**Background**

Hoppers, chutes, small screens and compacting tables clog or settle badly unless they are shaken. Their builders need an electric vibration motor that bolts to the machine and runs from an ordinary single-phase supply. Fitters match its force to each job on site. The maker is a small builder of electric motors. Its foundry pours standard casting alloys only, and winding and assembly are done by hand.

**Goals**

- Give a peak shaking force of at least 2.4 kN on a lightly damped machine, at 20 to 60 Hz.
- Let a fitter lower the force to 0.5 kN or less, in steps of no more than 0.5 kN, with hand tools and without measuring, while the motor stays bolted down.
- Run 3,500 hours at full force before the bearings need work.
- Cost no more than €95 to make, at 3,000 a year.

**Constraints**

- Supply: 230 V, 50 Hz, single phase, through the machine's own motor protection switch. It must start with the mains 10% low.
- Cable: three cores in an 8 mm sheath, through an M16 x 1.5 entry. It is connected once, before the motor is bolted on. The body must be earthed.
- Existing machines are drilled in three patterns, along the shaft by across it: 65 x 140 mm and 90 x 125 mm for M12 bolts, and 115 x 135 mm for M10. One motor must fit all three, with its bolts tightened from above.
- Size: at most 320 mm long, 180 mm wide and 140 mm high.
- Mass: at most 8.5 kg, so that one person can hold it in place.
- Surroundings: dust, hosing down and falling goods; IP65 when closed. Air up to 40 °C, running for whole shifts.
- No moving part may be within reach in use.

The designer's answer:

**What shakes, and how fast**

An electromagnet on 50 Hz mains pulls 100 times a second, which is too fast for the brief. A diode would halve that, but the magnet would then need springs tuned to each machine. A turning unbalance needs no tuning, so I put eccentric weights on the shaft of an induction motor, which has no brushes to wear.

Force is static moment times speed squared. Two poles give nearly 3,000 rpm. Four poles would halve the speed and need four times the moment. With weights of the same radius, the motor would grow to about 620 mm long. With larger ones, the radius would rise from 37.5 to about 60 mm, and their covers, on an axis 79 mm up, would reach 144 mm above the sole, over the limit of 140. Two poles it is.

**Weights at both ends**

I design the structure for 2.8 kN, which leaves room for slip. With half the weights at each end, each bearing takes 1.4 kN. With all of them at one end, the near bearing would take at least 2.8 x (97 + 55.5) / 111 = 3.8 kN and last about 200 hours.

A 6204 bearing carries 12.7 kN, so (12.7 / 1.4)³ million turns at 2,960 rpm is about 4,200 hours. A 6203, at about 9.6 kN, would last about 1,800.

**A force that is set by counting**

Two clamped weights turned against each other would give any force, but the fitter would have to match an angle at both ends. Instead each end carries 14 equal discs of 4 mm steel. Each is a half disc of 37.5 mm radius with a round hub, and has a static moment of 0.103 kg cm. Together they have 2.9 kg cm, and 0.029 kg m x (310 rad/s)² = 2.8 kN.

Two flats on the shaft let a disc go on in two positions, half a turn apart. Reversing one disc at each end also cancels another, so the force drops by 0.4 kN. Six reversed at each end leave 0.4 kN. The fitter counts discs and measures nothing.

A thin M12 x 1.5 nut clamps each stack against a shoulder of the shaft. The disc seat ends 0.5 mm inside the outermost disc, and an M16 washer bridges the cone beyond it, so the nut squeezes discs and never lands on the shaft.

**A load that turns with the shaft**

The unbalance turns with the shaft, so the shaft is bent steadily one way. At the step where the disc seat begins, 1,400 N x 28 mm over a section modulus of 380 mm³ is 103 MPa. The nut can add 145 MPa before its thread yields; normalised C45 yields at 305 MPa.

The same fact sets the bearing fits. The load stands still on the inner ring, which can slide on a 19.99 mm journal. It travels round the outer ring, which needs a press fit of 0.03 mm. An aluminium seat would grow 0.036 mm more than the bearing at 90 °C and let go. So a steel liner is cast into each end shield. The bearings have C4 clearance, because the press fit takes some of it up.

**The motor inside**

The stator is 48 mm long, with 24 slots and a 46 mm bore. Stator and rotor are stacks of 0.5 mm electrical steel, to hold down eddy losses. The air gap is 0.3 mm. The end loads bend the shaft by about 0.02 mm at mid-span, and bearing and spigot play add about 0.04 mm, so the rotor stays clear.

A main winding and an auxiliary one stand a quarter turn apart, and an 8 µF run capacitor feeds the second. A 140 °C cut-out sits on the coil ends.

The rotor cage is die cast through its skewed stack. Pure aluminium would conduct better, but the foundry pours standard alloys only, so the cage is A380 and the motor slips more.

**Body, feet and terminals**

The housing is aluminium A356. Grey iron is 2.7 times as dense and would add about 2 kg, which breaks the mass limit. At 3,000 a year a gravity die pays, while a pressure die for so large a casting is hard to justify within €95. The die asks for draft, filleted ribs and pockets under the heavy feet. Sole, foot tops, ends and bore are then milled in four set-ups.

All twelve mounting holes share two feet 26 mm thick. The stator shrinks into an 85 mm bore with 0.09 mm of interference. With the housing at 70 °C, about 0.04 mm is left.

A terminal box on the side would stand over the foot bolts, and one on top would meet falling goods and tools. I put it under the barrel, between the feet, where it also holds the capacitor in soft resin. The price is that the motor must come off the machine to reach the terminals. The brief allows this, since the cable is connected once.

**Keeping water out and hands off**

Each cover is drawn from 1.2 mm steel and clears the discs by about 4 mm all round. Its flared mouth squeezes an O-ring into a corner of the shield, from 2 mm to about 1.6. Four M6 screws pass through cover and shield into the housing. Two countersunk M4 screws hold the shield when the cover is off, so the rotor stays in place while the force is set.

The lid squeezes a 2 mm nitrile gasket to 1.6 mm, where solid lands stop it. The shield faces get flange sealant.

**Made and bought**

- Shields: gravity die cast round their liners, then turned.
- Shaft: turned and milled, with ground journals.
- Discs and laminations: stamped.
- Lid: die cast.
- Terminal board: compression moulded.
- Lid gasket: cut from sheet on a steel-rule die.
- Rating plate: laser cut from thin aluminium sheet.
- Bought: bearings, O-rings, capacitor, resin, cut-out, gland, lugs, wire and fasteners.

**Order of assembly**

1. Stack, wind and varnish the stator. Fit its key screw and the lead sleeve to the housing, then shrink the stator in.
2. Lay in the capacitor, pour the resin and fit the gland.
3. Cast the cage through the rotor stack, press the stack on the shaft and skim the rotor between centres.
4. Fit one shield with its bearing, then the rotor, then the other shield.
5. Fit the terminal board and connect the leads.
6. Fit discs, nuts, O-rings and covers, then gasket, lid and rating plate.

**Check against the brief**

- **Force, 2.4 kN:** to be tested. It needs 2,750 rpm. I expect about 2,900 rpm at light load with this cage, which gives 2.7 kN.
- **Frequency:** met, about 48 Hz.
- **Setting:** met, in steps of 0.4 kN down to 0.4 kN, with the motor bolted down.
- **Bearing life, 3,500 h:** met for fatigue by calculation, 4,200 h at 2.8 kN for nine bearings in ten; grease life must still be worked out.
- **Size:** met, 283 x 160 x 126 mm.
- **Mass, 8.5 kg:** met, about 7.4 kg.
- **Bolt patterns and cable entry:** met as drawn. The bolts have 0.25 mm of play to each side; whether the drilled machines need more must be asked.
- **Earthing:** met for the housing, with an earth screw; the path to the painted covers must be measured.
- **Motor protection switch:** to be set from the running current, once measured.
- **Moving parts covered:** met with both covers on.
- **IP65, falling goods, and whole shifts at 40 °C:** to be tested.
- **Starting at 207 V:** to be tested. The motor must swing the discs over the top against up to 0.28 Nm, and I expect a thin margin. Starting torque must be worked out first; if it is short, winding and capacitor must change.
- **Cost, €95:** not costed; parts and work must be priced before release. Gravity dies, one disc for every setting, and the same shield and cover at both ends serve it.

Weak spots that stay open:

- On a heavily damped machine that draws 250 W, speed may fall to about 2,440 rpm and force to 1.9 kN. The buyer must be asked whether that will do.
- At light load and 253 V the capacitor may see about 480 V against its rated 475. This needs measuring; if it is confirmed, a capacitor with a higher rating must replace it.
- The three bolt patterns leave webs of only about 2 mm between neighbouring holes. Their strength under a tight bolt must be calculated.
- The shaft's tip clears the cover by about 1.5 mm, so the cover's depth needs a tolerance.

design.py (build123d, millimetres) builds the pieces and their assembly, and ends with product, the parts list, where each made piece names the folder of its shop programs. Its other words: bodies: what moves as one, the first standing still; joins: how the copies of a body hold; joints: a tree, each at 0 in the pose drawn; after: joints that move first; holds_by: the pair that keeps a setting, or hand, or load; cables: drawn only; order: each copy with the way it comes from, and how far; show: about six seconds of the product at work; stands: false if it is held, hung or bolted down; mounted: what a wall, door or bench holds; comes_out: pulls right out; in_place: wound, tied or threaded where it sits; carries: the load of its use; yearly: how many are made in a year; spec: the ratings, loads, sizes and flows of such a product; turn: leaves its place by turning. Part 1 of 2:

FILE: design.py
"""Foot-mounted vibration motor: single phase, two poles, 2.8 kN at 2,960 rpm."""

from functools import cache
from itertools import accumulate
from math import asin, degrees, radians, sqrt, tan

from build123d import *


# Housing
AXIS_H = 79
SQUARE, CORNER_R = 94, 14
HEIGHT = AXIS_H + SQUARE / 2
FACE_X, FLANGE_X, RIB_X = 52.5, 38, 6
BARREL_D, PAD_Y = 95, 17
SKIRT_Y, SKIRT_LEAN = 40, 24
BOX_X, LEG_Y = 51, 45
FOOT_L, WIDTH, FOOT_Y, FOOT_H = 136, 160, 45, 26
BLEND, ROOT_R, EDGE_R, FOOT_EDGE_R = 3, 2.5, 1.5, 2.5
DRAFT, LEAST_DRAFT = 2, 1.5
STOCK, FOOT_STOCK = 1.5, 0.9  # left on the casting for machining
FACING_R, FACING_H = 25, 5  # the feet are faced parallel to the sole; the cutter leaves a low wedge beside each leg
MOUNT_HOLES = [(65, 140, 12.5), (90, 125, 12.5), (115, 135, 10.5)]  # along, across, diameter: for M12 and M10 bolts
MOUNT_CHAMFER, MOUNT_CHAMFER_ANGLE = 0.5, 118
POCKET_L, POCKET_W, POCKET_H, POCKET_PITCH = 19, 24, 17, (25, 124)  # under the feet
BORE_D, STOP_D = 85, 83  # seat of the stator and of both shields, and the shoulder that stops the stator
COVER_SCREW_PITCH = 76
SHIELD_SCREWS = [(28.5, 40), (-28.5, -40)]
SHIELD_TAP_DEPTH, FLANGE_TAP_DEPTH = 9.5, 17.5

# Terminal box, under the barrel
CAVITY_L, CAVITY_W, LID_BOSS_R = 84, 72, 8.5
SEAT_Z, LID_PLAY, LID_TAP_DEPTH = 7.5, 0.5, 12
LID_L, LID_W, LID_H, LID_R, LID_FLOOR = 95, 85, 5, 8, 2.5
PRY_Y, PRY_NOTCH_W, PRY_TAB_W, PRY_TAB_L = 22, 16, 10, 3  # a blade goes through the notch and under the lid's tab
LID_SCREW_PITCH = (78, 68)
GASKET_T, GASKET_HOLE_D = 2, 10.5
LAND_D, LAND_H = 10, 1.6  # the lid's screws clamp these lands, which leave the gasket squeezed by 20%
LID_Z = SEAT_Z - LAND_H - LID_H
GLAND_Z, GLAND_PAD_D, GLAND_TAP_DEPTH = 18, 22, 14  # cable entry M16 x 1.5; a socket passes under the shield
BOARD_AT, BOARD_L, BOARD_W, BOARD_T = (-4, -11), 48, 30, 9
TERMINAL_Z, BOARD_BOSS_D, STUD_PITCH, STUD_WEB = 18, 8, 16, 3
BOARD_Z = TERMINAL_Z + BOARD_T
BOARD_WEB, M4_TAP_DEPTH = 4, 7
EARTH_AT, EARTH_BOSS_R = (24, -30), 5.5
RESIN_Z = GLAND_Z + 10  # poured with the feet up, it stops 2 short of the cable entry and leaves the board free
PASSAGE_AT, PASSAGE_D = (-35, -11), 6.8  # for the winding leads
SLEEVE_BORE, SLEEVE_D, SLEEVE_L, SLEEVE_Z = 5, 7, 14, RESIN_Z - 4  # lines the passage and stands out of the resin
CAP_D, CAP_L, CAP_AT = 28, 55, (1, 19.5, 19)
SADDLE_W, SADDLE_PITCH = 4, 32  # two ribs that seat the capacitor
PLATE_L, PLATE_W, PLATE_T, PLATE_R = 61, 27, 0.3, 1

# End shield and cover
SHIELD_T = 8
SPIGOT_H, SPIGOT_D, SPIGOT_WALL = 4, BORE_D - 0.03, 5
RING_D, RING_H = 82.6, 4  # seat of the O-ring 82 x 2
HUB_D, HUB_H, SHAFT_HOLE_D, WEB_Z, WEB_T = 63, 6, 22, 1, 6
BEARING_BORE, BEARING_SPLIT, BEARING_D, BEARING_W = 20, 28.6, 47, 14  # 6204
SEAT_D = BEARING_D - 0.03  # P6: the load goes round the outer ring, so it is the tight one
LINER_D, LINER_GROOVE_W, LINER_GROOVE_H = 55, 3, 1  # a knurled steel seat, cast in, keeps that fit when hot
JOURNAL_D = BEARING_BORE - 0.01  # g6: the load stands still on the inner ring, which slides within the end play
RELIEF_D, RELIEF_H = 41, 1  # clears the inner ring
COVER_X, BEARING_X = FACE_X + SHIELD_T, FACE_X - SPIGOT_H
COVER_BORE, COVER_T, COVER_H, COVER_SQUARE = 83.2, 1.2, 81, 93
DOME_R, KNUCKLE_R, FLARE_R = 90, 5, 3
ORING_BORE, ORING_CORD, ORING_Z = 82, 2, 0.8

# Stator and rotor
LAM_T, LAMS = 0.5, 96
STACK_X = LAMS * LAM_T / 2
STATOR_D, STATOR_BORE, AIR_GAP = BORE_D + 0.09, 46, 0.3
NOTCH_W, NOTCH_R, SET_SCREW_L, SET_SCREW_X = 4.2, BORE_D / 2 - 1.5, 6, 20  # a set screw in this notch guides the stator in and keys it
SLOTS, SLOT_IN, SLOT_OUT, SLOT_NARROW, SLOT_WIDE, SLOT_MOUTH, SLOT_R = 24, 24, 32.5, 3.6, 5.9, 2, 1.5
MAIN_HEAD, AUX_HEAD, HEAD_FROM = (31, 38.5, 20), (24, 30.5, 16.5), 3  # coil ends: radii and length
CUT_OUT_L, CUT_OUT_W, CUT_OUT_T, CUT_OUT_R = 15, 7, 3.6, 26.5  # on the auxiliary coil ends, inside the main ones
ROTOR_D, ROTOR_BORE = STATOR_BORE - 2 * AIR_GAP, 26
BARS, BAR_HEAD, BAR_FOOT = 18, (20.1, 3.2), (17.5, 2.3)  # slim, for starting torque: radius to the centre and width of each end
SKEW = 360 / SLOTS
END_RING_D, END_RING_BORE, END_RING_H, END_RING_DRAFT = 44.4, 31, 9, 4

# Shaft and weights
END_PLAY = 0.3
ROTOR_SEAT_D, SHOULDER_D = ROTOR_BORE + 0.08, ROTOR_BORE - 0.2  # the seat is knurled
COLLAR_D, COLLAR_W = 29, 5  # stops the rotor stack
SHOULDER_X, DISC_X, TIP_X = BEARING_X - END_PLAY / 2, 69, 138.5
DISCS, DISC_T, DISC_R, DISC_HUB_R, DISC_CORNER_R = 14, 4, 37.5, 15, 2.5
DISC_BORE, DISC_FLATS, DISC_PLAY = 16, 14, 0.25  # a disc goes on either way round
NUT_X = DISC_X + DISCS * DISC_T
THREAD_D, LEAD_X = 12, NUT_X - 0.5
THREAD_X = LEAD_X + (DISC_BORE - DISC_PLAY - THREAD_D) / 2  # a cone leads the discs on, and ends 2 short of the washer inside a spacer
CHAMFER, TIP_CHAMFER, UNDERCUT_W, UNDERCUT_H = 0.5, 1, 2, 0.3

# Standard parts
PITCH = {4: 0.7, 6: 1, 12: 1.5, 16: 1.5}
CLEARANCE = {4: 4.5, 6: 6.6}
SUNK_HEAD_D, SUNK_BY = {4: 8.96, 6: 13.44}, 0.2  # ISO 10642
CAP_HEAD = {4: (7, 3), 6: (10, 5)}  # ISO 4762: diameter, key
NUT_FLATS = {4: 7, 12: 18, 16: 19}
WASHER = {4: (4.3, 9, 0.8), 12: (13, 24, 2.5), 16: (17, 30, 3)}  # ISO 7089: bore, outside, thickness
LOCK_WASHER = {4: (4.3, 7, 0.5), 6: (6.4, 10, 0.7), 12: (13, 18, 1)}  # conical and serrated, drawn pressed flat
STUD_L, STUD_HEAD_H, THIN_NUT_H, EARTH_SCREW_L, GLAND_L, CABLE_D = 14, 2.8, 2, 8, 25, 8
LUG_T, LUG_L, LUG_D, LUG_BARREL, CORE_D = 0.8, 17, 4.4, 11, 2.4

UP = (Align.CENTER, Align.CENTER, Align.MIN)
DOWN = (Align.CENTER, Align.CENTER, Align.MAX)


def slope(angle):
    return tan(radians(angle))


def corners(along, across):
    return [(i * along / 2, j * across / 2) for i, j in ((1, 1), (-1, 1), (-1, -1), (1, -1))]


# Both ends of the motor: z points outward along the shaft, y upward
ENDS = [Pos(Z=AXIS_H) * Rot(Z=turn) * Plane.YZ.location for turn in (0, 180)]
COVER_SCREWS = corners(COVER_SCREW_PITCH, COVER_SCREW_PITCH)
BORE_DEPTHS = (FACE_X + STACK_X, SPIGOT_H + 1)
LID_SCREWS = corners(*LID_SCREW_PITCH)
STUDS = [(i * STUD_PITCH, j * STUD_PITCH / 2) for j in (1, -1) for i in (-1, 0, 1)]
BOARD_SCREWS = [(i * STUD_PITCH / 2, 0) for i in (-1, 1)]
BOARD = Pos(*BOARD_AT, TERMINAL_Z)
GLAND = Pos(FACE_X, 0, GLAND_Z) * Plane.YZ.location
CAPACITOR = Pos(*CAP_AT) * Rot(Y=90)
SLEEVE = Pos(*PASSAGE_AT, SLEEVE_Z)
CUT_OUT = ENDS[1] * Pos(0, -CUT_OUT_R, STACK_X + AUX_HEAD[2])
RUN_OUT = sqrt(FACING_R**2 - (FACING_R - LEG_Y + SKIRT_Y) ** 2)
FACING_X = (FLANGE_X - RUN_OUT, BOX_X + RUN_OUT)  # between these the facing cutter stands back from a leg


def foot_top(y):
    """As cast, with stock and draft."""
    return FOOT_H + FOOT_STOCK + (WIDTH / 2 - abs(y)) * slope(LEAST_DRAFT)


def skirt(z):
    """Half the width of the sloping wall between foot and barrel."""
    return SKIRT_Y - (z - FOOT_H) * slope(SKIRT_LEAN)


def scoop():
    """The hollow between middle rib and flange, whose floor is barrel and skirt."""
    out, top, low = WIDTH / 2, HEIGHT + 10, FOOT_H - 10
    with BuildPart() as hollow:
        with BuildSketch(Plane.YZ) as section:
            Polygon((-PAD_Y + 1, top), (-out, top), (-out, low), (-skirt(low), low), (-skirt(AXIS_H), AXIS_H),
                    (-PAD_Y - 3, HEIGHT - 10), align=None)
            with Locations((0, AXIS_H)):
                Circle(BARREL_D / 2, mode=Mode.SUBTRACT)
            fillet([v for v in section.vertices() if low < v.Y < top], BLEND)
        extrude(amount=FACE_X)
        with BuildSketch():
            near, far = SQUARE / 2 * slope(DRAFT), (out - SQUARE / 2) * slope(DRAFT)
            Polygon((RIB_X + near, 0), (RIB_X - far, -out), (FLANGE_X + far, -out), (FLANGE_X - near, 0), align=None)
        extrude(amount=top, mode=Mode.INTERSECT)
        walls = [f for f in hollow.faces() if abs(f.normal_at().X) > 0.9]
        fillet([e for f in walls for e in f.edges() if e.center().Y > -SQUARE / 2 - 5 and low + 1 < e.center().Z < top - 1], ROOT_R)
    return hollow.part


def scoop_rims(part, side):
    """The edges where the scoop's two walls meet the side at y = -side, or the top."""
    walls = [f for f in part.faces().filter_by(GeomType.PLANE) if 0.9 < abs(f.normal_at().X) < 0.9999]
    return [e for f in walls for e in f.edges() if e.center().Y < 0.01 - side or e.center().Z > HEIGHT - 0.01]


def housing_quarter():
    low, hollow = FOOT_H - 5, scoop()
    with BuildPart() as foot:
        with BuildSketch(Plane.XY.offset(-STOCK)) as plan:
            root = FOOT_Y - (FOOT_L / 2 - BOX_X) * slope(DRAFT)
            Polygon((0, 0), (0, -WIDTH / 2), (FOOT_L / 2, -WIDTH / 2), (FOOT_L / 2, -FOOT_Y), (BOX_X, -root), (BOX_X, 0), align=None)
            fillet([v for v in plan.vertices() if v.X > BOX_X + 1], BLEND)
        extrude(amount=AXIS_H)
        split(bisect_by=Plane((0, 0, foot_top(0)), z_dir=(0, -slope(LEAST_DRAFT), 1)), keep=Keep.BOTTOM)
        fillet([e for e in foot.faces().sort_by(Axis.Z)[-1].edges() if e.center().Y < -SKIRT_Y and e.center().X > 1], FOOT_EDGE_R)
    with BuildPart() as leg:
        with BuildSketch(Plane.XY.offset(low)) as plan:
            with Locations((BOX_X, 0)):
                Rectangle(BOX_X - FLANGE_X + 7, LEG_Y, align=(Align.MAX, Align.MAX))
            fillet(plan.vertices().group_by(Axis.X)[-1].sort_by(Axis.Y)[0], BLEND)
        extrude(amount=22)
        add(hollow, mode=Mode.SUBTRACT)
        fillet(scoop_rims(leg, LEG_Y), EDGE_R)
    with BuildPart() as quarter:
        with BuildSketch(Plane.YZ):
            with Locations((0, AXIS_H)):
                RectangleRounded(SQUARE, SQUARE, CORNER_R)
        extrude(amount=FACE_X + STOCK)
        split(bisect_by=Plane.XZ)
        add(hollow, mode=Mode.SUBTRACT)
        fillet(scoop_rims(quarter, SQUARE / 2), EDGE_R)
        with BuildSketch(Plane.YZ):
            Polygon((0, low), (0, low + 30), (-skirt(low + 30), low + 30), (-skirt(low), low), align=None)
        extrude(amount=BOX_X - BLEND)
        add([leg.part, foot.part])
        # Blends at the foot of the rib, and where skirt and leg meet the foot
        rib_end = Vector(0, -skirt(AXIS_H - SQUARE / 2), AXIS_H - SQUARE / 2)
        fillet([e for e in quarter.edges().filter_by(Axis.X) if (e.center() - rib_end).length < RIB_X], EDGE_R)
        fillet([e for e in quarter.edges() if (e.center() - (FLANGE_X / 2, -SKIRT_Y, foot_top(SKIRT_Y))).length < BLEND], EDGE_R)
    return quarter.part


def cavity_plan():
    """Opening of the terminal box, round its four screw bosses."""
    with BuildSketch() as plan:
        Rectangle(CAVITY_L, CAVITY_W)
        with Locations(LID_SCREWS):
            Circle(LID_BOSS_R, mode=Mode.SUBTRACT)
        fillet([v for v in plan.vertices() if abs(v.X) > CAVITY_L / 2 - 0.01 or abs(v.Y) > CAVITY_W / 2 - 0.01], ROOT_R)
    return plan.sketch


def terminal_cavity():
    wall, top = 4.5, AXIS_H - BARREL_D / 4
    with BuildPart() as cavity:
        with BuildSketch(Plane.XY.offset(SEAT_Z - STOCK)):
            add(cavity_plan())
        extrude(amount=AXIS_H / 2, taper=DRAFT)
        with BuildSketch(Plane.YZ) as section:
            Polygon((-skirt(0) + wall, 0), (skirt(0) - wall, 0), (skirt(top) - wall, top), (-skirt(top) + wall, top), align=None)
            with Locations((0, AXIS_H)):
                Circle(BARREL_D / 2, mode=Mode.SUBTRACT)
            fillet(section.vertices().group_by(Axis.Y)[-1], BLEND)
        extrude(amount=BOX_X, both=True, mode=Mode.INTERSECT)
        # Bosses for the terminal board, saddles for the capacitor, and the earth boss
        with BuildSketch(Plane.XY.offset(BOARD_Z)):
            with Locations(BOARD_AT), Locations(BOARD_SCREWS):
                Circle(BOARD_BOSS_D / 2)
            with Locations((CAP_AT[0], CAP_AT[1] - CAP_D / 2)), GridLocations(SADDLE_PITCH, 0, 2, 1):
                RectangleRounded(SADDLE_W, CAVITY_W / 2, EDGE_R, align=(Align.CENTER, Align.MIN))
        extrude(amount=20, taper=-DRAFT, mode=Mode.SUBTRACT)
        with Locations(CAPACITOR):
            Cylinder(CAP_D / 2, CAP_L)
        with BuildSketch(Plane.XY.offset(TERMINAL_Z)):
            with Locations((EARTH_AT[0] - EARTH_BOSS_R, EARTH_AT[1] + EARTH_BOSS_R)):
                RectangleRounded(30, 20, EARTH_BOSS_R, align=(Align.MIN, Align.MAX))
        extrude(amount=30, taper=-DRAFT, mode=Mode.SUBTRACT)
    return cavity.part


@cache
def housing_casting():
    """The housing as it leaves the die, with stock on sole, feet, ends, bore and lid seat."""
    with BuildPart() as pocket:
        with BuildSketch(Plane.XY.offset(-STOCK)):
            RectangleRounded(POCKET_L, POCKET_W, BLEND + 1)
        extrude(amount=POCKET_H + STOCK, taper=DRAFT)
        fillet(pocket.edges().group_by(Axis.Z)[-1], ROOT_R)
    with BuildPart() as casting:
        add(housing_quarter())
        mirror(about=Plane.XZ)
        mirror(about=Plane.YZ)
        with Locations(GLAND * Pos(Z=STOCK)):
            Cone(GLAND_PAD_D / 2 + 4 * slope(2 * DRAFT), GLAND_PAD_D / 2, 4, align=DOWN)
        with Locations(corners(*POCKET_PITCH)):
            add(pocket.part, mode=Mode.SUBTRACT)
        with BuildSketch(Plane.XY.offset(-STOCK)):
            RectangleRounded(LID_L - STOCK, LID_W - STOCK, LID_R)
        extrude(amount=SEAT_Z, taper=DRAFT, mode=Mode.SUBTRACT)
        add(terminal_cavity(), mode=Mode.SUBTRACT)
        with Locations(ENDS):
            mouth, depth = STOP_D / 2 - 1, FACE_X + STOCK
            Cone(mouth - depth * slope(LEAST_DRAFT), mouth, depth, align=UP, mode=Mode.SUBTRACT)
    return casting.part


def tapped_hole(size, depth):
    """A tapped hole from z = 0 downward, plain at the major diameter, and its pilot two pitches deeper."""
    Cylinder(size / 2, depth, align=DOWN, mode=Mode.SUBTRACT)
    Cylinder((size - PITCH[size]) / 2, depth + 2 * PITCH[size], align=DOWN, mode=Mode.SUBTRACT)


def make_housing():
    below = Rot(X=180)
    with BuildPart() as housing:
        add(housing_casting())
        # Sole, end faces and bore
        split(bisect_by=Plane.XY)
        for end, depth in zip(ENDS, BORE_DEPTHS):
            with Locations(end * Pos(Z=FACE_X)):
                Box(SQUARE + 2, SQUARE + 2, STOCK + 1, align=UP, mode=Mode.SUBTRACT)
                CounterSinkHole(BORE_D / 2, BORE_D / 2 + CHAMFER, depth, 90)
                Cylinder(STOP_D / 2, FACE_X, align=DOWN, mode=Mode.SUBTRACT)
                with Locations(COVER_SCREWS):
                    tapped_hole(6, FLANGE_TAP_DEPTH)
                with Locations(SHIELD_SCREWS):
                    tapped_hole(4, SHIELD_TAP_DEPTH)
        # Tops of the feet, and mounting holes
        with BuildSketch(Plane.XY.offset(FOOT_H)):
            with Locations((0, LEG_Y + FACING_R)):
                Rectangle(WIDTH, 2 * FACING_R)
            with Locations((0, SKIRT_Y + FACING_R)):
                SlotCenterToCenter(2 * FACING_X[0], 2 * FACING_R)
                with GridLocations(2 * FACING_X[1], 0, 2, 1):
                    Circle(FACING_R)
            mirror(about=Plane.XZ)
        extrude(amount=FACING_H, dir=(0, 0, 1), mode=Mode.SUBTRACT)
        for along, across, d in MOUNT_HOLES:
            with Locations([(*at, FOOT_H) for at in corners(along, across)]):
                CounterSinkHole(d / 2, d / 2 + MOUNT_CHAMFER, FOOT_H, MOUNT_CHAMFER_ANGLE)
        # Terminal box
        with BuildSketch():
            RectangleRounded(LID_L + 2 * LID_PLAY, LID_W + 2 * LID_PLAY, LID_R + LID_PLAY)
            with Locations((BOX_X, PRY_Y)):
                Rectangle(PRY_NOTCH_W, PRY_NOTCH_W)
        extrude(amount=SEAT_Z, mode=Mode.SUBTRACT)
        with Locations([Pos(*at, SEAT_Z) * below for at in LID_SCREWS]):
            tapped_hole(6, LID_TAP_DEPTH)
        with Locations(Pos(*EARTH_AT, TERMINAL_Z) * below, *[BOARD * Pos(*at, BOARD_T) * below for at in BOARD_SCREWS]):
            tapped_hole(4, M4_TAP_DEPTH)
        with Locations((*PASSAGE_AT, BOARD_Z)):
            Cylinder(PASSAGE_D / 2, 20, align=UP, mode=Mode.SUBTRACT)
        with Locations(Pos(SET_SCREW_X, 0, RESIN_Z) * below):
            tapped_hole(4, AXIS_H - NOTCH_R - RESIN_Z)
        with Locations(GLAND):
            Cylinder(GLAND_PAD_D / 2 + 1, STOCK + 1, align=UP, mode=Mode.SUBTRACT)
            tapped_hole(16, GLAND_TAP_DEPTH)
    return housing.part


def shield_casting(stock):
    """The shield's body, with stock on the faces that are turned. z = 0 meets the housing."""
    lean, top = slope(2 * DRAFT), SHIELD_T + HUB_H + stock
    with BuildPart() as casting:
        with BuildSketch(Plane.XY.offset(-stock)):
            RectangleRounded(SQUARE + 2 * stock * slope(DRAFT), SQUARE + 2 * stock * slope(DRAFT), CORNER_R + stock * slope(DRAFT))
        extrude(amount=SHIELD_T + 2 * stock, taper=DRAFT)
        Cylinder(RING_D / 2 - 1, 4 * SHIELD_T, mode=Mode.SUBTRACT)
        with BuildSketch(Plane.XZ) as section:
            hub, inner, low, high = HUB_D / 2, SPIGOT_D / 2 - SPIGOT_WALL, -SPIGOT_H - stock, SHIELD_T + RING_H + stock
            web = [(hub, WEB_Z), (inner, WEB_Z), (inner, WEB_Z + WEB_T), (hub, WEB_Z + WEB_T)]
            Polygon((0, low), (hub - (WEB_Z - low) * lean, low), *web[:2], (inner + (WEB_Z - low) * lean, low),
                    (SPIGOT_D / 2 + stock, low), (SPIGOT_D / 2 + stock * (1 + RING_H * lean), -stock),
                    (RING_D / 2 + stock * (1 + RING_H * lean), SHIELD_T + stock), (RING_D / 2 + stock, high),
                    (inner + (high - WEB_Z - WEB_T) * lean, high), *web[2:], (hub - (top - WEB_Z - WEB_T) * lean, top), (0, top), align=None)
            fillet([v for v in section.vertices() if any(abs(v.Y - z) < 0.01 for _, z in web)], EDGE_R)
        revolve()
    return casting.part


def liner_form():
    """The liner's outside, from its mouth at z = 0."""
    with BuildPart() as form:
        with BuildSketch(Plane.XZ):
            Rectangle(LINER_D / 2, BEARING_W, align=Align.MIN)
            with Locations((LINER_D / 2, BEARING_W / 2)):
                Rectangle(2 * LINER_GROOVE_H, LINER_GROOVE_W, mode=Mode.SUBTRACT)
        revolve()
    return form.part


def make_liner():
    with BuildPart() as liner:
        add(liner_form())
        with Locations(Rot(X=180)):
            CounterSinkHole(SEAT_D / 2, SEAT_D / 2 + CHAMFER, BEARING_W, 90)
    return liner.part


def make_shield():
    with BuildPart() as shield:
        add(shield_casting(0))
        chamfer([e for e in shield.edges().filter_by(GeomType.CIRCLE)
                 if abs(e.radius - SPIGOT_D / 2) < 0.001 and e.center().Z < -1 or abs(e.radius - RING_D / 2) < 0.001 and e.center().Z > SHIELD_T + 1], CHAMFER)
        with Locations(Pos(Z=-SPIGOT_H)):
            add(liner_form(), mode=Mode.SUBTRACT)
            Cylinder(RELIEF_D / 2, BEARING_W + RELIEF_H, align=UP, mode=Mode.SUBTRACT)
        Hole(SHAFT_HOLE_D / 2)
        with Locations(COVER_SCREWS):
            Hole(CLEARANCE[6] / 2)
        with Locations([(*at, SHIELD_T) for at in SHIELD_SCREWS]):
            CounterSinkHole(CLEARANCE[4] / 2, SUNK_HEAD_D[4] / 2 + SUNK_BY, counter_sink_angle=90)
    return shield.part


def cover_form(wall):
    """All that lies inside the cover's inner face (wall 0) or outer face (wall COVER_T)."""
    r, apex, dome, rim, floor = COVER_BORE / 2 + wall, COVER_H - COVER_T + wall, DOME_R - COVER_T + wall, SQUARE, -10
    shoulder = apex - dome + sqrt(dome**2 - r**2)
    with BuildPart() as form:
        with BuildSketch(Plane.XZ) as section:
            with BuildLine():
                Polyline((0, apex), (0, floor), (rim, floor), (rim, wall), (r, wall), (r, shoulder))
                RadiusArc((r, shoulder), (0, apex), -dome)
            make_face()
            fillet(section.vertices().sort_by_distance((r, wall))[0], FLARE_R + COVER_T - wall)
            fillet(section.vertices().sort_by_distance((r, shoulder))[0], KNUCKLE_R - COVER_T + wall)
        revolve()
    return form.part

def make_cover():
    with BuildPart() as cover:
        with BuildSketch():
            RectangleRounded(COVER_SQUARE, COVER_SQUARE, CORNER_R - (SQUARE - COVER_SQUARE) / 2)
            with Locations(COVER_SCREWS):
                Circle(CLEARANCE[6] / 2, mode=Mode.SUBTRACT)
        extrude(amount=COVER_H + 1)
        add(cover_form(COVER_T), mode=Mode.INTERSECT)
        add(cover_form(0), mode=Mode.SUBTRACT)
    return cover.part


def shaft_profile(stock=0):
    """Radius and z from one tip to the middle, with grinding stock on the journal."""
    tip, disc, journal, rotor = THREAD_D / 2, (DISC_BORE - DISC_PLAY) / 2, JOURNAL_D / 2 + stock, ROTOR_SEAT_D / 2
    return [(tip - TIP_CHAMFER, TIP_X), (tip, TIP_X - TIP_CHAMFER), (tip, THREAD_X), (disc, LEAD_X), (disc, DISC_X),
            (JOURNAL_D / 2 - CHAMFER, DISC_X), (journal, DISC_X - CHAMFER - stock), (journal, SHOULDER_X),
            (SHOULDER_D / 2, SHOULDER_X), (SHOULDER_D / 2, STACK_X + 2), (rotor, STACK_X), (rotor, 0)]


def make_shaft():
    with BuildPart() as shaft:
        with BuildSketch(Plane.XZ):
            Polygon((0, 0), *reversed(shaft_profile()), (0, TIP_X), align=None)
            with Locations((JOURNAL_D / 2 - UNDERCUT_H, SHOULDER_X)):
                Rectangle(1, UNDERCUT_W, align=(Align.MIN, Align.MIN), mode=Mode.SUBTRACT)
        revolve()
        with BuildSketch(Plane.XY.offset(DISC_X)):
            Rectangle(2 * DISC_BORE, 2 * DISC_BORE)
            Rectangle(DISC_FLATS - DISC_PLAY, 2 * DISC_BORE, mode=Mode.SUBTRACT)
        extrude(amount=THREAD_X - DISC_X, mode=Mode.SUBTRACT)
        mirror(about=Plane.XY)
        with BuildSketch(Plane.XZ):
            with Locations((0, STACK_X)):
                Rectangle(COLLAR_D / 2, COLLAR_W, align=Align.MIN)
        revolve()
        with BuildSketch(Plane.XZ):
            with Locations((ROTOR_SEAT_D / 2 - UNDERCUT_H, STACK_X)):
                Rectangle(1, UNDERCUT_W, align=(Align.MIN, Align.MAX))
        revolve(mode=Mode.SUBTRACT)
    return shaft.part


def make_disc():
    with BuildPart() as disc:
        with BuildSketch() as outline:
            Circle(DISC_R)
            split(bisect_by=Plane.XZ)
            Circle(DISC_HUB_R)
            fillet([v for v in outline.vertices() if abs(v.Y) < 0.01], DISC_CORNER_R)
            with BuildSketch(mode=Mode.SUBTRACT):
                Circle(DISC_BORE / 2)
                Rectangle(DISC_FLATS, DISC_BORE, mode=Mode.INTERSECT)
        extrude(amount=DISC_T)
    return disc.part


def slot_corners():
    return [(SLOT_IN, -SLOT_NARROW / 2), (SLOT_OUT, -SLOT_WIDE / 2), (SLOT_OUT, SLOT_WIDE / 2), (SLOT_IN, SLOT_NARROW / 2)]


def slot():
    with BuildSketch() as outline:
        Polygon(*slot_corners(), align=None)
        fillet(outline.vertices().group_by(Axis.X)[-1], SLOT_R)
    return outline.sketch


def make_stator_lamination():
    with BuildPart() as lamination:
        with BuildSketch():
            Circle(STATOR_D / 2)
            Circle(STATOR_BORE / 2, mode=Mode.SUBTRACT)
            with PolarLocations(0, SLOTS):
                add(slot(), mode=Mode.SUBTRACT)
            with PolarLocations(STATOR_BORE / 2, SLOTS):
                Rectangle(4, SLOT_MOUTH, mode=Mode.SUBTRACT)
            with Locations((0, -NOTCH_R)):
                Rectangle(NOTCH_W, NOTCH_W, align=(Align.CENTER, Align.MAX), mode=Mode.SUBTRACT)
        extrude(amount=LAM_T)
    return lamination.part


def make_winding(head, first_slot):
    """Two poles: two belts of slots, joined at each end by the ring of coil ends. Turns and slot liners are one body."""
    with BuildPart() as winding:
        with BuildSketch() as belts:
            with Locations([Rot(Z=pole + (first_slot + k) * 360 / SLOTS) for pole in (0, 180) for k in range(SLOTS // 4)]):
                add(slot())
        extrude(amount=STACK_X + HEAD_FROM - 0.5)
        with BuildSketch():
            Circle(head[1] - 0.5)
            Circle(head[0] + 0.5, mode=Mode.SUBTRACT)
            add(belts.sketch, mode=Mode.INTERSECT)
        extrude(amount=STACK_X + (HEAD_FROM + head[2]) / 2)
        with BuildSketch(Plane.XZ):
            with Locations((head[0], STACK_X + HEAD_FROM)):
                RectangleRounded(head[1] - head[0], head[2] - HEAD_FROM, 2.5, align=(Align.MIN, Align.MIN))
        revolve()
        mirror(about=Plane.XY)
    return winding.part


def bar():
    (head, wide), (foot, narrow) = BAR_HEAD, BAR_FOOT
    lean = degrees(asin((wide - narrow) / 2 / (head - foot)))
    outer, inner = [Vector(x, 0) + Vector(0, d / 2).rotate(Axis.Z, lean) for x, d in (BAR_HEAD, BAR_FOOT)]
    with BuildSketch() as section:
        with BuildLine():
            Line(inner, outer)
            ThreePointArc(outer, (head + wide / 2, 0), (outer.X, -outer.Y))
            Line((outer.X, -outer.Y), (inner.X, -inner.Y))
            ThreePointArc((inner.X, -inner.Y), (foot - narrow / 2, 0), inner)
        make_face()
    return section.sketch


def make_rotor_lamination():
    with BuildPart() as lamination:
        with BuildSketch():
            Circle(ROTOR_D / 2)
            Circle(ROTOR_BORE / 2, mode=Mode.SUBTRACT)
            with PolarLocations(0, BARS):
                add(bar(), mode=Mode.SUBTRACT)
        extrude(amount=LAM_T)
    return lamination.part


def make_cage():
    with BuildPart() as cage:
        with BuildSketch(Plane.XZ) as ring:
            with Locations(((END_RING_D + END_RING_BORE) / 4, STACK_X)):
                Trapezoid((END_RING_D - END_RING_BORE) / 2, END_RING_H, 90 - END_RING_DRAFT, align=(Align.CENTER, Align.MIN))
            fillet(ring.vertices().group_by(Axis.Y)[-1], 1)
        revolve()
        mirror(about=Plane.XY)
        rod = Solid.extrude_linear_with_rotation(Pos(Z=-STACK_X) * Rot(Z=-SKEW / 2) * bar().face(), (0, 0, 0), (0, 0, 2 * STACK_X), SKEW)
        with PolarLocations(0, BARS):
            add(rod)
    return cage.part


def make_lid():
    with BuildPart() as lid:
        with BuildSketch(Plane.XY.offset(LID_H)) as plan:
            RectangleRounded(LID_L, LID_W, LID_R)
            with Locations((LID_L / 2, PRY_Y)):
                Rectangle(2 * PRY_TAB_L, PRY_TAB_W)
            fillet([v for v in plan.vertices() if abs(v.Y - PRY_Y) < PRY_TAB_W], 1.4)
        extrude(amount=-LID_H, taper=DRAFT)
        fillet(lid.edges().group_by(Axis.Z)[0], 1)
        with BuildSketch(Plane.XY.offset(LID_H)):
            add(cavity_plan())
        extrude(amount=LID_FLOOR - LID_H, taper=2 * DRAFT, mode=Mode.SUBTRACT)
        fillet([e for e in lid.edges() if abs(e.center().Z - LID_FLOOR) < 0.01], 1)
        with Locations([(*at, LID_H) for at in LID_SCREWS]):
            Cone(LAND_D / 2 + LAND_H * slope(DRAFT), LAND_D / 2, LAND_H, align=UP)
        with Locations(LID_SCREWS):
            sink, through = SUNK_HEAD_D[6] / 2 + SUNK_BY, LID_H + LAND_H
            Cone(sink, 0, sink, align=UP, mode=Mode.SUBTRACT)
            Cone(CLEARANCE[6] / 2 + through * slope(2 * DRAFT), CLEARANCE[6] / 2, through, align=UP, mode=Mode.SUBTRACT)
    return lid.part


def make_gasket():
    with BuildPart() as gasket:
        with BuildSketch():
            RectangleRounded(LID_L, LID_W, LID_R)
            add(cavity_plan(), mode=Mode.SUBTRACT)
            with Locations(LID_SCREWS):
                Circle(GASKET_HOLE_D / 2, mode=Mode.SUBTRACT)
        extrude(amount=GASKET_T)
    return gasket.part


def make_terminal_board():
    """z = 0 is the face with the nuts; the studs' heads sit in hexagon pockets at the back."""
    with BuildPart() as board:
        with BuildSketch(Plane.XY.offset(BOARD_T)):
            RectangleRounded(BOARD_L, BOARD_W, BLEND)
        extrude(amount=-BOARD_T, taper=1)
        with BuildSketch(Plane.XY.offset(STUD_WEB)):
            with Locations(STUDS):
                RegularPolygon(NUT_FLATS[4] / 2 + 0.1, 6, major_radius=False)
        extrude(amount=BOARD_T - STUD_WEB, taper=-1, mode=Mode.SUBTRACT)
        with Locations(BOARD_SCREWS):
            Cone(4.1, 4, BOARD_T - BOARD_WEB, align=UP, mode=Mode.SUBTRACT)
        with Locations(STUDS + BOARD_SCREWS):
            Hole(CLEARANCE[4] / 2)
    return board.part


def make_rating_plate():
    with BuildPart() as plate:
        with BuildSketch():
            RectangleRounded(PLATE_L, PLATE_W, PLATE_R)
        extrude(amount=PLATE_T)
    return plate.part


def make_resin():
    """The capacitor's bed, in the top of the terminal box."""
    with BuildPart() as resin:
        add(terminal_cavity())
        split(bisect_by=Plane.XY.offset(RESIN_Z))
        with Locations(CAPACITOR):
            add(make_capacitor(), mode=Mode.SUBTRACT)
        with Locations(SLEEVE):
            Cylinder(SLEEVE_D / 2, SLEEVE_L, align=UP, mode=Mode.SUBTRACT)
    return resin.part


def make_cut_out():
    with BuildPart() as cut_out:
        with BuildSketch():
            RectangleRounded(CUT_OUT_L, CUT_OUT_W, 1)
        extrude(amount=CUT_OUT_T)
    return cut_out.part


def make_capacitor():
    with BuildPart() as capacitor:
        Cylinder(CAP_D / 2, CAP_L)
        fillet(capacitor.edges().filter_by(GeomType.CIRCLE), 1)
    return capacitor.part


def make_ring(bore, outside, height):
    with BuildPart() as ring:
        Cylinder(outside / 2, height, align=UP)
        Hole(bore / 2)
    return ring.part


def make_o_ring():
    with BuildPart() as ring:
        Torus((ORING_BORE + ORING_CORD) / 2, ORING_CORD / 2)
    return ring.part


def hexagon(flats, z, height):
    with BuildPart() as prism:
        with BuildSketch(Plane.XY.offset(z)):
            RegularPolygon(flats / 2, 6, major_radius=False)
        extrude(amount=height)
    return prism.part


def make_cap_screw(d, length):
    head, key = CAP_HEAD[d]
    with BuildPart() as screw:
        Cylinder(head / 2, d, align=UP)
        chamfer(screw.edges().sort_by(Axis.Z)[-1], d / 12)
        Cylinder(d / 2, length, align=DOWN)
        add(hexagon(key, 0.45 * d, d), mode=Mode.SUBTRACT)
    return screw.part


def make_sunk_screw(d, length):
    with BuildPart() as screw:
        Cone(d / 2, SUNK_HEAD_D[d] / 2, (SUNK_HEAD_D[d] - d) / 2, align=DOWN)
        Cylinder(d / 2, length, align=DOWN)
        add(hexagon(CAP_HEAD[d][1] - d / 8 - 0.25, -0.44 * d, d), mode=Mode.SUBTRACT)
    return screw.part


def make_set_screw():
    with BuildPart() as screw:
        Cylinder(2, SET_SCREW_L, align=DOWN)
        chamfer(screw.edges().sort_by(Axis.Z)[0], CHAMFER)
        add(hexagon(2, -2.3, 2.3), mode=Mode.SUBTRACT)
    return screw.part


def make_earth_screw():
    with BuildPart() as screw:
        Cylinder(3.5, 2.6, align=UP)
        Cylinder(2, EARTH_SCREW_L, align=DOWN)
        with Locations((0, 0, 2.6)):
            Box(7, 1.2, 1.1, align=DOWN, mode=Mode.SUBTRACT)
    return screw.part


def make_stud():
    with BuildPart() as stud:
        add(hexagon(NUT_FLATS[4], 0, STUD_HEAD_H))
        Cylinder(2, STUD_L, align=DOWN)
    return stud.part


def make_nut(d, height):
    with BuildPart() as nut:
        add(hexagon(NUT_FLATS[d], 0, height))
        Hole(d / 2)
    return nut.part


def make_lug():
    with BuildPart() as lug:
        with BuildSketch():
            Circle(4)
            Rectangle(LUG_L / 2, 3.5, align=(Align.MIN, Align.CENTER))
            Circle(WASHER[4][0] / 2, mode=Mode.SUBTRACT)
        extrude(amount=LUG_T)
        with BuildSketch(Plane.YZ.offset(LUG_L)):
            with Locations((0, LUG_D / 2)):
                Circle(LUG_D / 2)
                Circle(CORE_D / 2, mode=Mode.SUBTRACT)
        extrude(amount=-LUG_BARREL)
    return lug.part


def make_gland():
    with BuildPart() as gland:
        with BuildSketch(Plane.XZ):
            Polygon((CABLE_D / 2, -8), (8, -8), (8, 0), (7.6, 0), (7.6, 5.5), (10.6, 5.5), (10.6, 19), (7.6, GLAND_L), (CABLE_D / 2, GLAND_L), align=None)
        revolve()
        add(make_nut(16, 3.5))
        with BuildSketch():
            Circle(8)
            Circle(CABLE_D / 2, mode=Mode.SUBTRACT)
        extrude(amount=3.5)
    return gland.part


# Stacks on the shaft's tips and on the terminals, from the face that carries them
TIP_STACK = list(accumulate([NUT_X, WASHER[16][2], WASHER[12][2], LOCK_WASHER[12][2]]))
WASHERS_T = WASHER[4][2] + LOCK_WASHER[4][2]
POSTS = [BOARD * Pos(*at) * Rot(X=180) for at in STUDS]
# Link, live and neutral: the stud, and the way that each of its lugs points, the winding's first
WIRED = [(POSTS[0], (178, -139)), (POSTS[2], (150, 0)), (POSTS[3], (170, -146, 40))]
LUGS = [[post * Pos(Z=THIN_NUT_H + WASHER[4][2] + k * LUG_T) * Rot(Z=way) for k, way in enumerate(ways)] for post, ways in WIRED]
LINK, LIVE, NEUTRAL = LUGS
LUG_TOPS = [lugs[-1] * Pos(Z=LUG_T) for lugs in LUGS]
BOARD_SEATS = [BOARD * Pos(*at, BOARD_T - BOARD_WEB) * Rot(X=180) for at in BOARD_SCREWS]
EARTH = Pos(*EARTH_AT, TERMINAL_Z) * Rot(X=180) * Rot(Z=-60)

if __name__ == "__main__":
    shield, cover, disc, lug = make_shield(), make_cover(), make_disc(), make_lug()
    stator_lamination, rotor_lamination = make_stator_lamination(), make_rotor_lamination()
    outer_ring, inner_ring = make_ring(BEARING_SPLIT + 0.2, BEARING_D, BEARING_W), make_ring(BEARING_BORE, BEARING_SPLIT, BEARING_W)
    stack = [ENDS[0] * Pos(Z=k * LAM_T - STACK_X) for k in range(LAMS)]
    cover_screws = [end * Pos(*at, COVER_X + COVER_T) for end in ENDS for at in COVER_SCREWS]
    clamped = [*LUG_TOPS, EARTH * Pos(Z=LUG_T)]
    washed = [post * Pos(Z=THIN_NUT_H) for post, _ in WIRED] + clamped
    locked = [place * Pos(Z=WASHER[4][2]) for place in clamped] + BOARD_SEATS
    assembly = Compound(children=[
        Location() * make_housing(),  # Housing-1
        Pos(Z=HEIGHT) * make_rating_plate(),  # Rating plate-1
        *[end * Pos(Z=FACE_X) * shield for end in ENDS],  # End shield
        *[end * Pos(Z=BEARING_X) * make_liner() for end in ENDS],  # Bearing liner
        *[end * Pos(*at, COVER_X - SUNK_BY) * make_sunk_screw(4, 16) for end in ENDS for at in SHIELD_SCREWS],  # Shield screw
        *[end * Pos(Z=COVER_X + ORING_Z) * make_o_ring() for end in ENDS],  # O-ring
        *[end * Pos(Z=COVER_X) * cover for end in ENDS],  # Cover
        *[place * make_ring(*LOCK_WASHER[6]) for place in cover_screws],  # Cover lock washer
        *[place * Pos(Z=LOCK_WASHER[6][2]) * make_cap_screw(6, 20) for place in cover_screws],  # Cover screw
        *[place * stator_lamination for place in stack],  # Stator lamination
        ENDS[0] * make_winding(MAIN_HEAD, 0),  # Main winding-1
        ENDS[0] * make_winding(AUX_HEAD, SLOTS // 4),  # Auxiliary winding-1
        CUT_OUT * make_cut_out(),  # Thermal cut-out-1
        Pos(SET_SCREW_X, 0, AXIS_H - NOTCH_R - SET_SCREW_L) * Rot(X=180) * make_set_screw(),  # Stator screw-1
        SLEEVE * make_ring(SLEEVE_BORE, SLEEVE_D, SLEEVE_L),  # Lead sleeve-1
        *[end * Pos(Z=BEARING_X) * outer_ring for end in ENDS],  # Bearing outer ring
        *[end * Pos(Z=BEARING_X) * inner_ring for end in ENDS],  # Bearing inner ring
        ENDS[0] * make_shaft(),  # Shaft-1
        *[place * Rot(Z=SKEW * ((k + 0.5) / LAMS - 0.5)) * rotor_lamination for k, place in enumerate(stack)],  # Rotor lamination
        ENDS[0] * make_cage(),  # Rotor cage-1
        *[end * Pos(Z=DISC_X + k * DISC_T) * disc for end in ENDS for k in range(DISCS)],  # Unbalance disc
        *[end * Pos(Z=TIP_STACK[0]) * make_ring(*WASHER[16]) for end in ENDS],  # Spacer washer
        *[end * Pos(Z=TIP_STACK[1]) * make_ring(*WASHER[12]) for end in ENDS],  # Shaft washer
        *[end * Pos(Z=TIP_STACK[2]) * make_ring(*LOCK_WASHER[12]) for end in ENDS],  # Shaft lock washer
        *[end * Pos(Z=TIP_STACK[3]) * make_nut(12, 6) for end in ENDS],  # Shaft nut
        BOARD * make_terminal_board(),  # Terminal board-1
        *[BOARD * Pos(*at, STUD_WEB) * make_stud() for at in STUDS],  # Terminal stud
        *[post * make_nut(4, THIN_NUT_H) for post in POSTS],  # Base nut
        *[seat * Pos(Z=LOCK_WASHER[4][2]) * make_cap_screw(4, 10) for seat in BOARD_SEATS],  # Board screw
        *[place * lug for place in (*LINK, *LIVE, *NEUTRAL, EARTH)],  # Ring lug
        *[place * make_ring(*WASHER[4]) for place in washed],  # Terminal washer
        *[place * make_ring(*LOCK_WASHER[4]) for place in locked],  # Terminal lock washer
        *[top * Pos(Z=WASHERS_T) * make_nut(4, 3.2) for top in LUG_TOPS],  # Terminal nut
        EARTH * Pos(Z=LUG_T + WASHERS_T) * make_earth_screw(),  # Earth screw-1
        CAPACITOR * make_capacitor(),  # Capacitor-1
        Location() * make_resin(),  # Potting resin-1
        GLAND * make_gland(),  # Cable gland-1
        Pos(Z=SEAT_Z - (LAND_H + GASKET_T) / 2) * make_gasket(),  # Lid gasket-1
        Pos(Z=LID_Z) * make_lid(),  # Lid-1
        *[Pos(*at, LID_Z + SUNK_BY) * Rot(X=180) * make_sunk_screw(6, 16) for at in LID_SCREWS],  # Lid screw
    ])


def copies(name, last, first=1):
    return [f"{name}-{k}" for k in range(first, last + 1)]


def put(names, way, travel):
    return {"put": names, "from": way, "travel": travel}


def wire(d, colour, *stations):
    """A cable through (point, direction) pairs."""
    return {"d": d, "finish": colour, "through": [["frame", list(point), list(way)] for point, way in stations]}


def lug_end(place):
    """Through the barrel of a lug."""
    return [((place * Pos(x, 0, LUG_D / 2)).position, place.x_axis.direction) for x in (LUG_L - LUG_BARREL, LUG_L)]


def lead(colour, lug, *stations):
    """An insulated lead that is crimped into a lug."""
    return wire(1.4, colour, *lug_end(lug), *stations)


RIGHT, LEFT, UPWARD, DOWNWARD = (1, 0, 0), (-1, 0, 0), (0, 0, 1), (0, 0, -1)
STATOR, ROTOR = copies("Stator lamination", LAMS), copies("Rotor lamination", LAMS)
SUPPLY = [((CAVITY_L / 2 - 2, 0, GLAND_Z), RIGHT), ((FACE_X + GLAND_L, 0, GLAND_Z), RIGHT),
          ((97, 30, GLAND_Z - 3), (0, 1, -0.2)), ((97, 130, CABLE_D / 2), (0, 1, 0))]


def in_sheath(aside, up):
    """A core's way along the supply cable."""
    return [((x - aside * way[1], y + aside * way[0], z + up), way) for (x, y, z), way in SUPPLY]


def passage(dx, dy):
    """Up through the sleeve."""
    return [((PASSAGE_AT[0] + dx, PASSAGE_AT[1] + dy, z), UPWARD) for z in (SLEEVE_Z, SLEEVE_Z + SLEEVE_L)]


def coil_end(head, dx, dy):
    """Through the sleeve into a ring of coil ends."""
    x, y = PASSAGE_AT[0] + dx, PASSAGE_AT[1] + dy
    return *passage(dx, dy), ((x, y, AXIS_H - sqrt(head[1] ** 2 - y**2)), UPWARD)


def cut_out_end(side):
    return (CUT_OUT * Pos(CUT_OUT_L / 2, 1.5 * side, CUT_OUT_T / 2)).position


def capacitor_end(dy):
    return (CAP_AT[0] - CAP_L / 2, CAP_AT[1] + dy, CAP_AT[2] - 5), RIGHT


def shield_group(k):
    return {"group": f"shield {k}", "steps": [{"put": [f"Bearing liner-{k}"]}, put([f"End shield-{k}"], (RIGHT, LEFT)[k - 1], 20),  # it is cast round the liner
                                              put([f"Bearing outer ring-{k}", f"Bearing inner ring-{k}"], (LEFT, RIGHT)[k - 1], 20)]}


def end_steps(k, way):
    return [*[put([name], way, 80) for name in copies("Unbalance disc", k * DISCS, (k - 1) * DISCS + 1)],
            *[put([f"{name}-{k}"], way, 20) for name in TIP],
            put([f"O-ring-{k}"], way, 90), put([f"Cover-{k}"], way, 90),
            put(copies("Cover lock washer", 4 * k, 4 * k - 3), way, 90), put(copies("Cover screw", 4 * k, 4 * k - 3), way, 90)]


TIP = ("Spacer washer", "Shaft washer", "Shaft lock washer", "Shaft nut")
REVERSED = DISCS // 2 - 1  # at the most, which leaves 0.4 kN
SET = [f"disc {k}" for k in range(1, REVERSED + 1)]
DISCS_OFF = TIP_X - NUT_X + REVERSED * DISC_T + 1
NUT_OFF = (DISCS_OFF + 2) * 360 / PITCH[THREAD_D]
UNDO = [f"screw {k}" for k in range(1, 5)]
OPEN = COVER_H + 5
UNDONE = (OPEN + 25) * 360 / PITCH[6]
COVER_OFF = {**dict.fromkeys(UNDO, UNDONE), "open": OPEN}
FORCE = 2800  # newtons at 2,960 rpm, from a static moment of 2.9 kg cm
BEARING = {"bought": "deep groove ball bearing 6204-2Z C4, greased for life", "material": "bearing steel 100Cr6", "finish": "steel"}
BRASS = {"material": "brass", "finish": "brass"}
product = {
    "name": "Electric vibration motor",
    "yearly": 3000,

    "pieces": {
        "Housing": {"folder": "housing", "material": "aluminium A356", "finish": "aluminium",
                    "threads": [{"male": False, "d": 16, "pitch": PITCH[16], "from": [FACE_X, 0, GLAND_Z], "to": [CAVITY_L / 2, 0, GLAND_Z]}]},
        "End shield": {"folder": "end_shield", "material": "aluminium A356", "finish": "aluminium"},
        # The liner's bore is skimmed true with the spigot after casting
        "Bearing liner": {"folder": "liner", "material": "structural steel S355", "finish": "steel"},
        "Cover": {"folder": "cover", "material": "steel DC01", "finish": "#0a5cb0 paint"},
        "Shaft": {"folder": "shaft", "material": "steel C45", "finish": "steel"},
        "Unbalance disc": {"folder": "disc", "material": "steel DC01", "finish": "zinc steel"},
        # The strip is sold with its insulating coat, which on the stator's is a bonding varnish
        "Stator lamination": {"folder": "stator_lamination", "material": "electrical steel M400-50A", "finish": "steel"},
        "Rotor lamination": {"folder": "rotor_lamination", "material": "electrical steel M400-50A", "finish": "steel"},
        "Rotor cage": {"folder": "cage", "material": "aluminium A380", "finish": "aluminium"},
        "Lid": {"folder": "lid", "material": "aluminium A380", "finish": "aluminium"},
        "Lid gasket": {"folder": "gasket", "material": "rubber NBR", "finish": "black rubber"},
        "Terminal board": {"folder": "terminal_board", "material": "bakelite", "finish": "brown plastic"},
        "Rating plate": {"folder": "rating_plate", "material": "aluminium 1050-H14", "finish": "dark grey paint"},
        "Main winding": {"bought": "enamelled copper wire 0.4, class F, 230 V, 114 turns a lined slot", "material": "copper", "finish": "copper", "grams": 220},
        "Auxiliary winding": {"bought": "enamelled copper wire 0.4, class F, 230 V, 126 turns a lined slot", "material": "copper", "finish": "copper", "grams": 220},
        "Thermal cut-out": {"bought": "bimetal winding protector 140 C, 250 V 5 A, insulated, with leads", "material": "PBT", "finish": "white plastic", "grams": 2},
        "Lead sleeve": {"bought": "silicone tube 5 x 1", "material": "silicone", "finish": "white plastic", "grams": 0.3},
        "Stator screw": {"bought": "ISO4026 M4x6"},
        "Bearing outer ring": {**BEARING, "grams": 76},
        "Bearing inner ring": {**BEARING, "grams": 30},
        "O-ring": {"bought": "ORING 82x2", "material": "rubber NBR"},
        "Shield screw": {"bought": "ISO10642 M4x16"},
        "Cover screw": {"bought": "ISO4762 M6x20", "finish": "zinc steel"},
        "Cover lock washer": {"bought": "serrated lock washer S6", "material": "spring steel", "finish": "zinc steel"},
        "Spacer washer": {"bought": "ISO7089 M16"},
        "Shaft washer": {"bought": "ISO7089 M12"},
        "Shaft lock washer": {"bought": "serrated lock washer S12", "material": "spring steel", "finish": "zinc steel"},
        "Shaft nut": {"bought": "ISO4035 M12x1.5"},
        "Terminal stud": {"bought": "ISO4017 M4x14", **BRASS},
        "Base nut": {"bought": "ISO4035 M4", **BRASS},
        "Terminal washer": {"bought": "ISO7089 M4", **BRASS},
        "Terminal lock washer": {"bought": "serrated lock washer S4", "material": "spring steel", "finish": "zinc steel"},
        "Terminal nut": {"bought": "ISO4032 M4", **BRASS},
        "Board screw": {"bought": "ISO4762 M4x10"},
        "Earth screw": {"bought": "slotted cheese head screw ISO 1207 M4x8", **BRASS,
                        "threads": [{"male": True, "d": 4, "pitch": 0.7, "from": [0, 0, 0], "to": [0, 0, -EARTH_SCREW_L]}]},
        "Ring lug": {"bought": "insulated ring terminal DIN 46237 4-1", "material": "copper", "finish": "red plastic", "grams": 0.7},
        "Capacitor": {"bought": "motor run capacitor 8 uF 475 V, 100 C, aluminium can 28 x 55, with leads", "material": "aluminium", "finish": "aluminium", "grams": 40},
        "Potting resin": {"bought": "soft polyurethane potting resin V0, 120 C", "material": "resin", "finish": "#e0d060 plastic", "grams": 35},
        "Cable gland": {"bought": "GLAND M16", "material": "brass", "finish": "nickel"},
        "Lid screw": {"bought": "ISO10642 M6x16"},
    },
    "bodies": {
        "frame": ["Housing-1"],
        "rotor": ["Shaft-1", "Rotor cage-1", *ROTOR, *copies("Bearing inner ring", 2),
                  *copies("Unbalance disc", 2 * DISCS - REVERSED), *[f"{name}-1" for name in TIP]],
        "nut": [f"{name}-2" for name in TIP[1:]],
        SET[0]: [f"Unbalance disc-{2 * DISCS}", "Spacer washer-2"],  # the outermost disc pushes the spacer off
        **{name: [f"Unbalance disc-{2 * DISCS - k}"] for k, name in enumerate(SET[1:], 1)},
        "cover": ["Cover-2"],
        **{name: [f"Cover screw-{k}", f"Cover lock washer-{k}"] for k, name in enumerate(UNDO, 5)},
    },
    "joins": [
        # The shields' faces have flange sealant; lid screws, base nuts and stator screw have thread locker; neither is listed
        *[[name, "Housing-1", "press"] for name in STATOR],  # baked into one stack by its varnish, and shrunk into the warm housing
        *[[name, "Shaft-1", "press"] for name in ROTOR[:-round(UNDERCUT_W / LAM_T)]],  # the rotor is then skimmed between centres; it is drawn at that size
        *[["Rotor cage-1", name, "overmould"] for name in ROTOR],
        *[[f"End shield-{k}", f"Bearing liner-{k}", "overmould"] for k in (1, 2)],
        *[[f"Bearing outer ring-{k}", f"Bearing liner-{k}", "press"] for k in (1, 2)],
        *[[name, STATOR[0], "glue"] for name in ("Main winding-1", "Auxiliary winding-1")],  # varnish bonds them to every lamination
        ["Thermal cut-out-1", "Auxiliary winding-1", "glue"],  # laced to the coil ends before they are varnished
        ["Lead sleeve-1", "Housing-1", "press"],
        ["Potting resin-1", "Housing-1", "glue"],
        ["Capacitor-1", "Potting resin-1", "glue"],
        ["Rating plate-1", "Housing-1", "glue"],
    ],
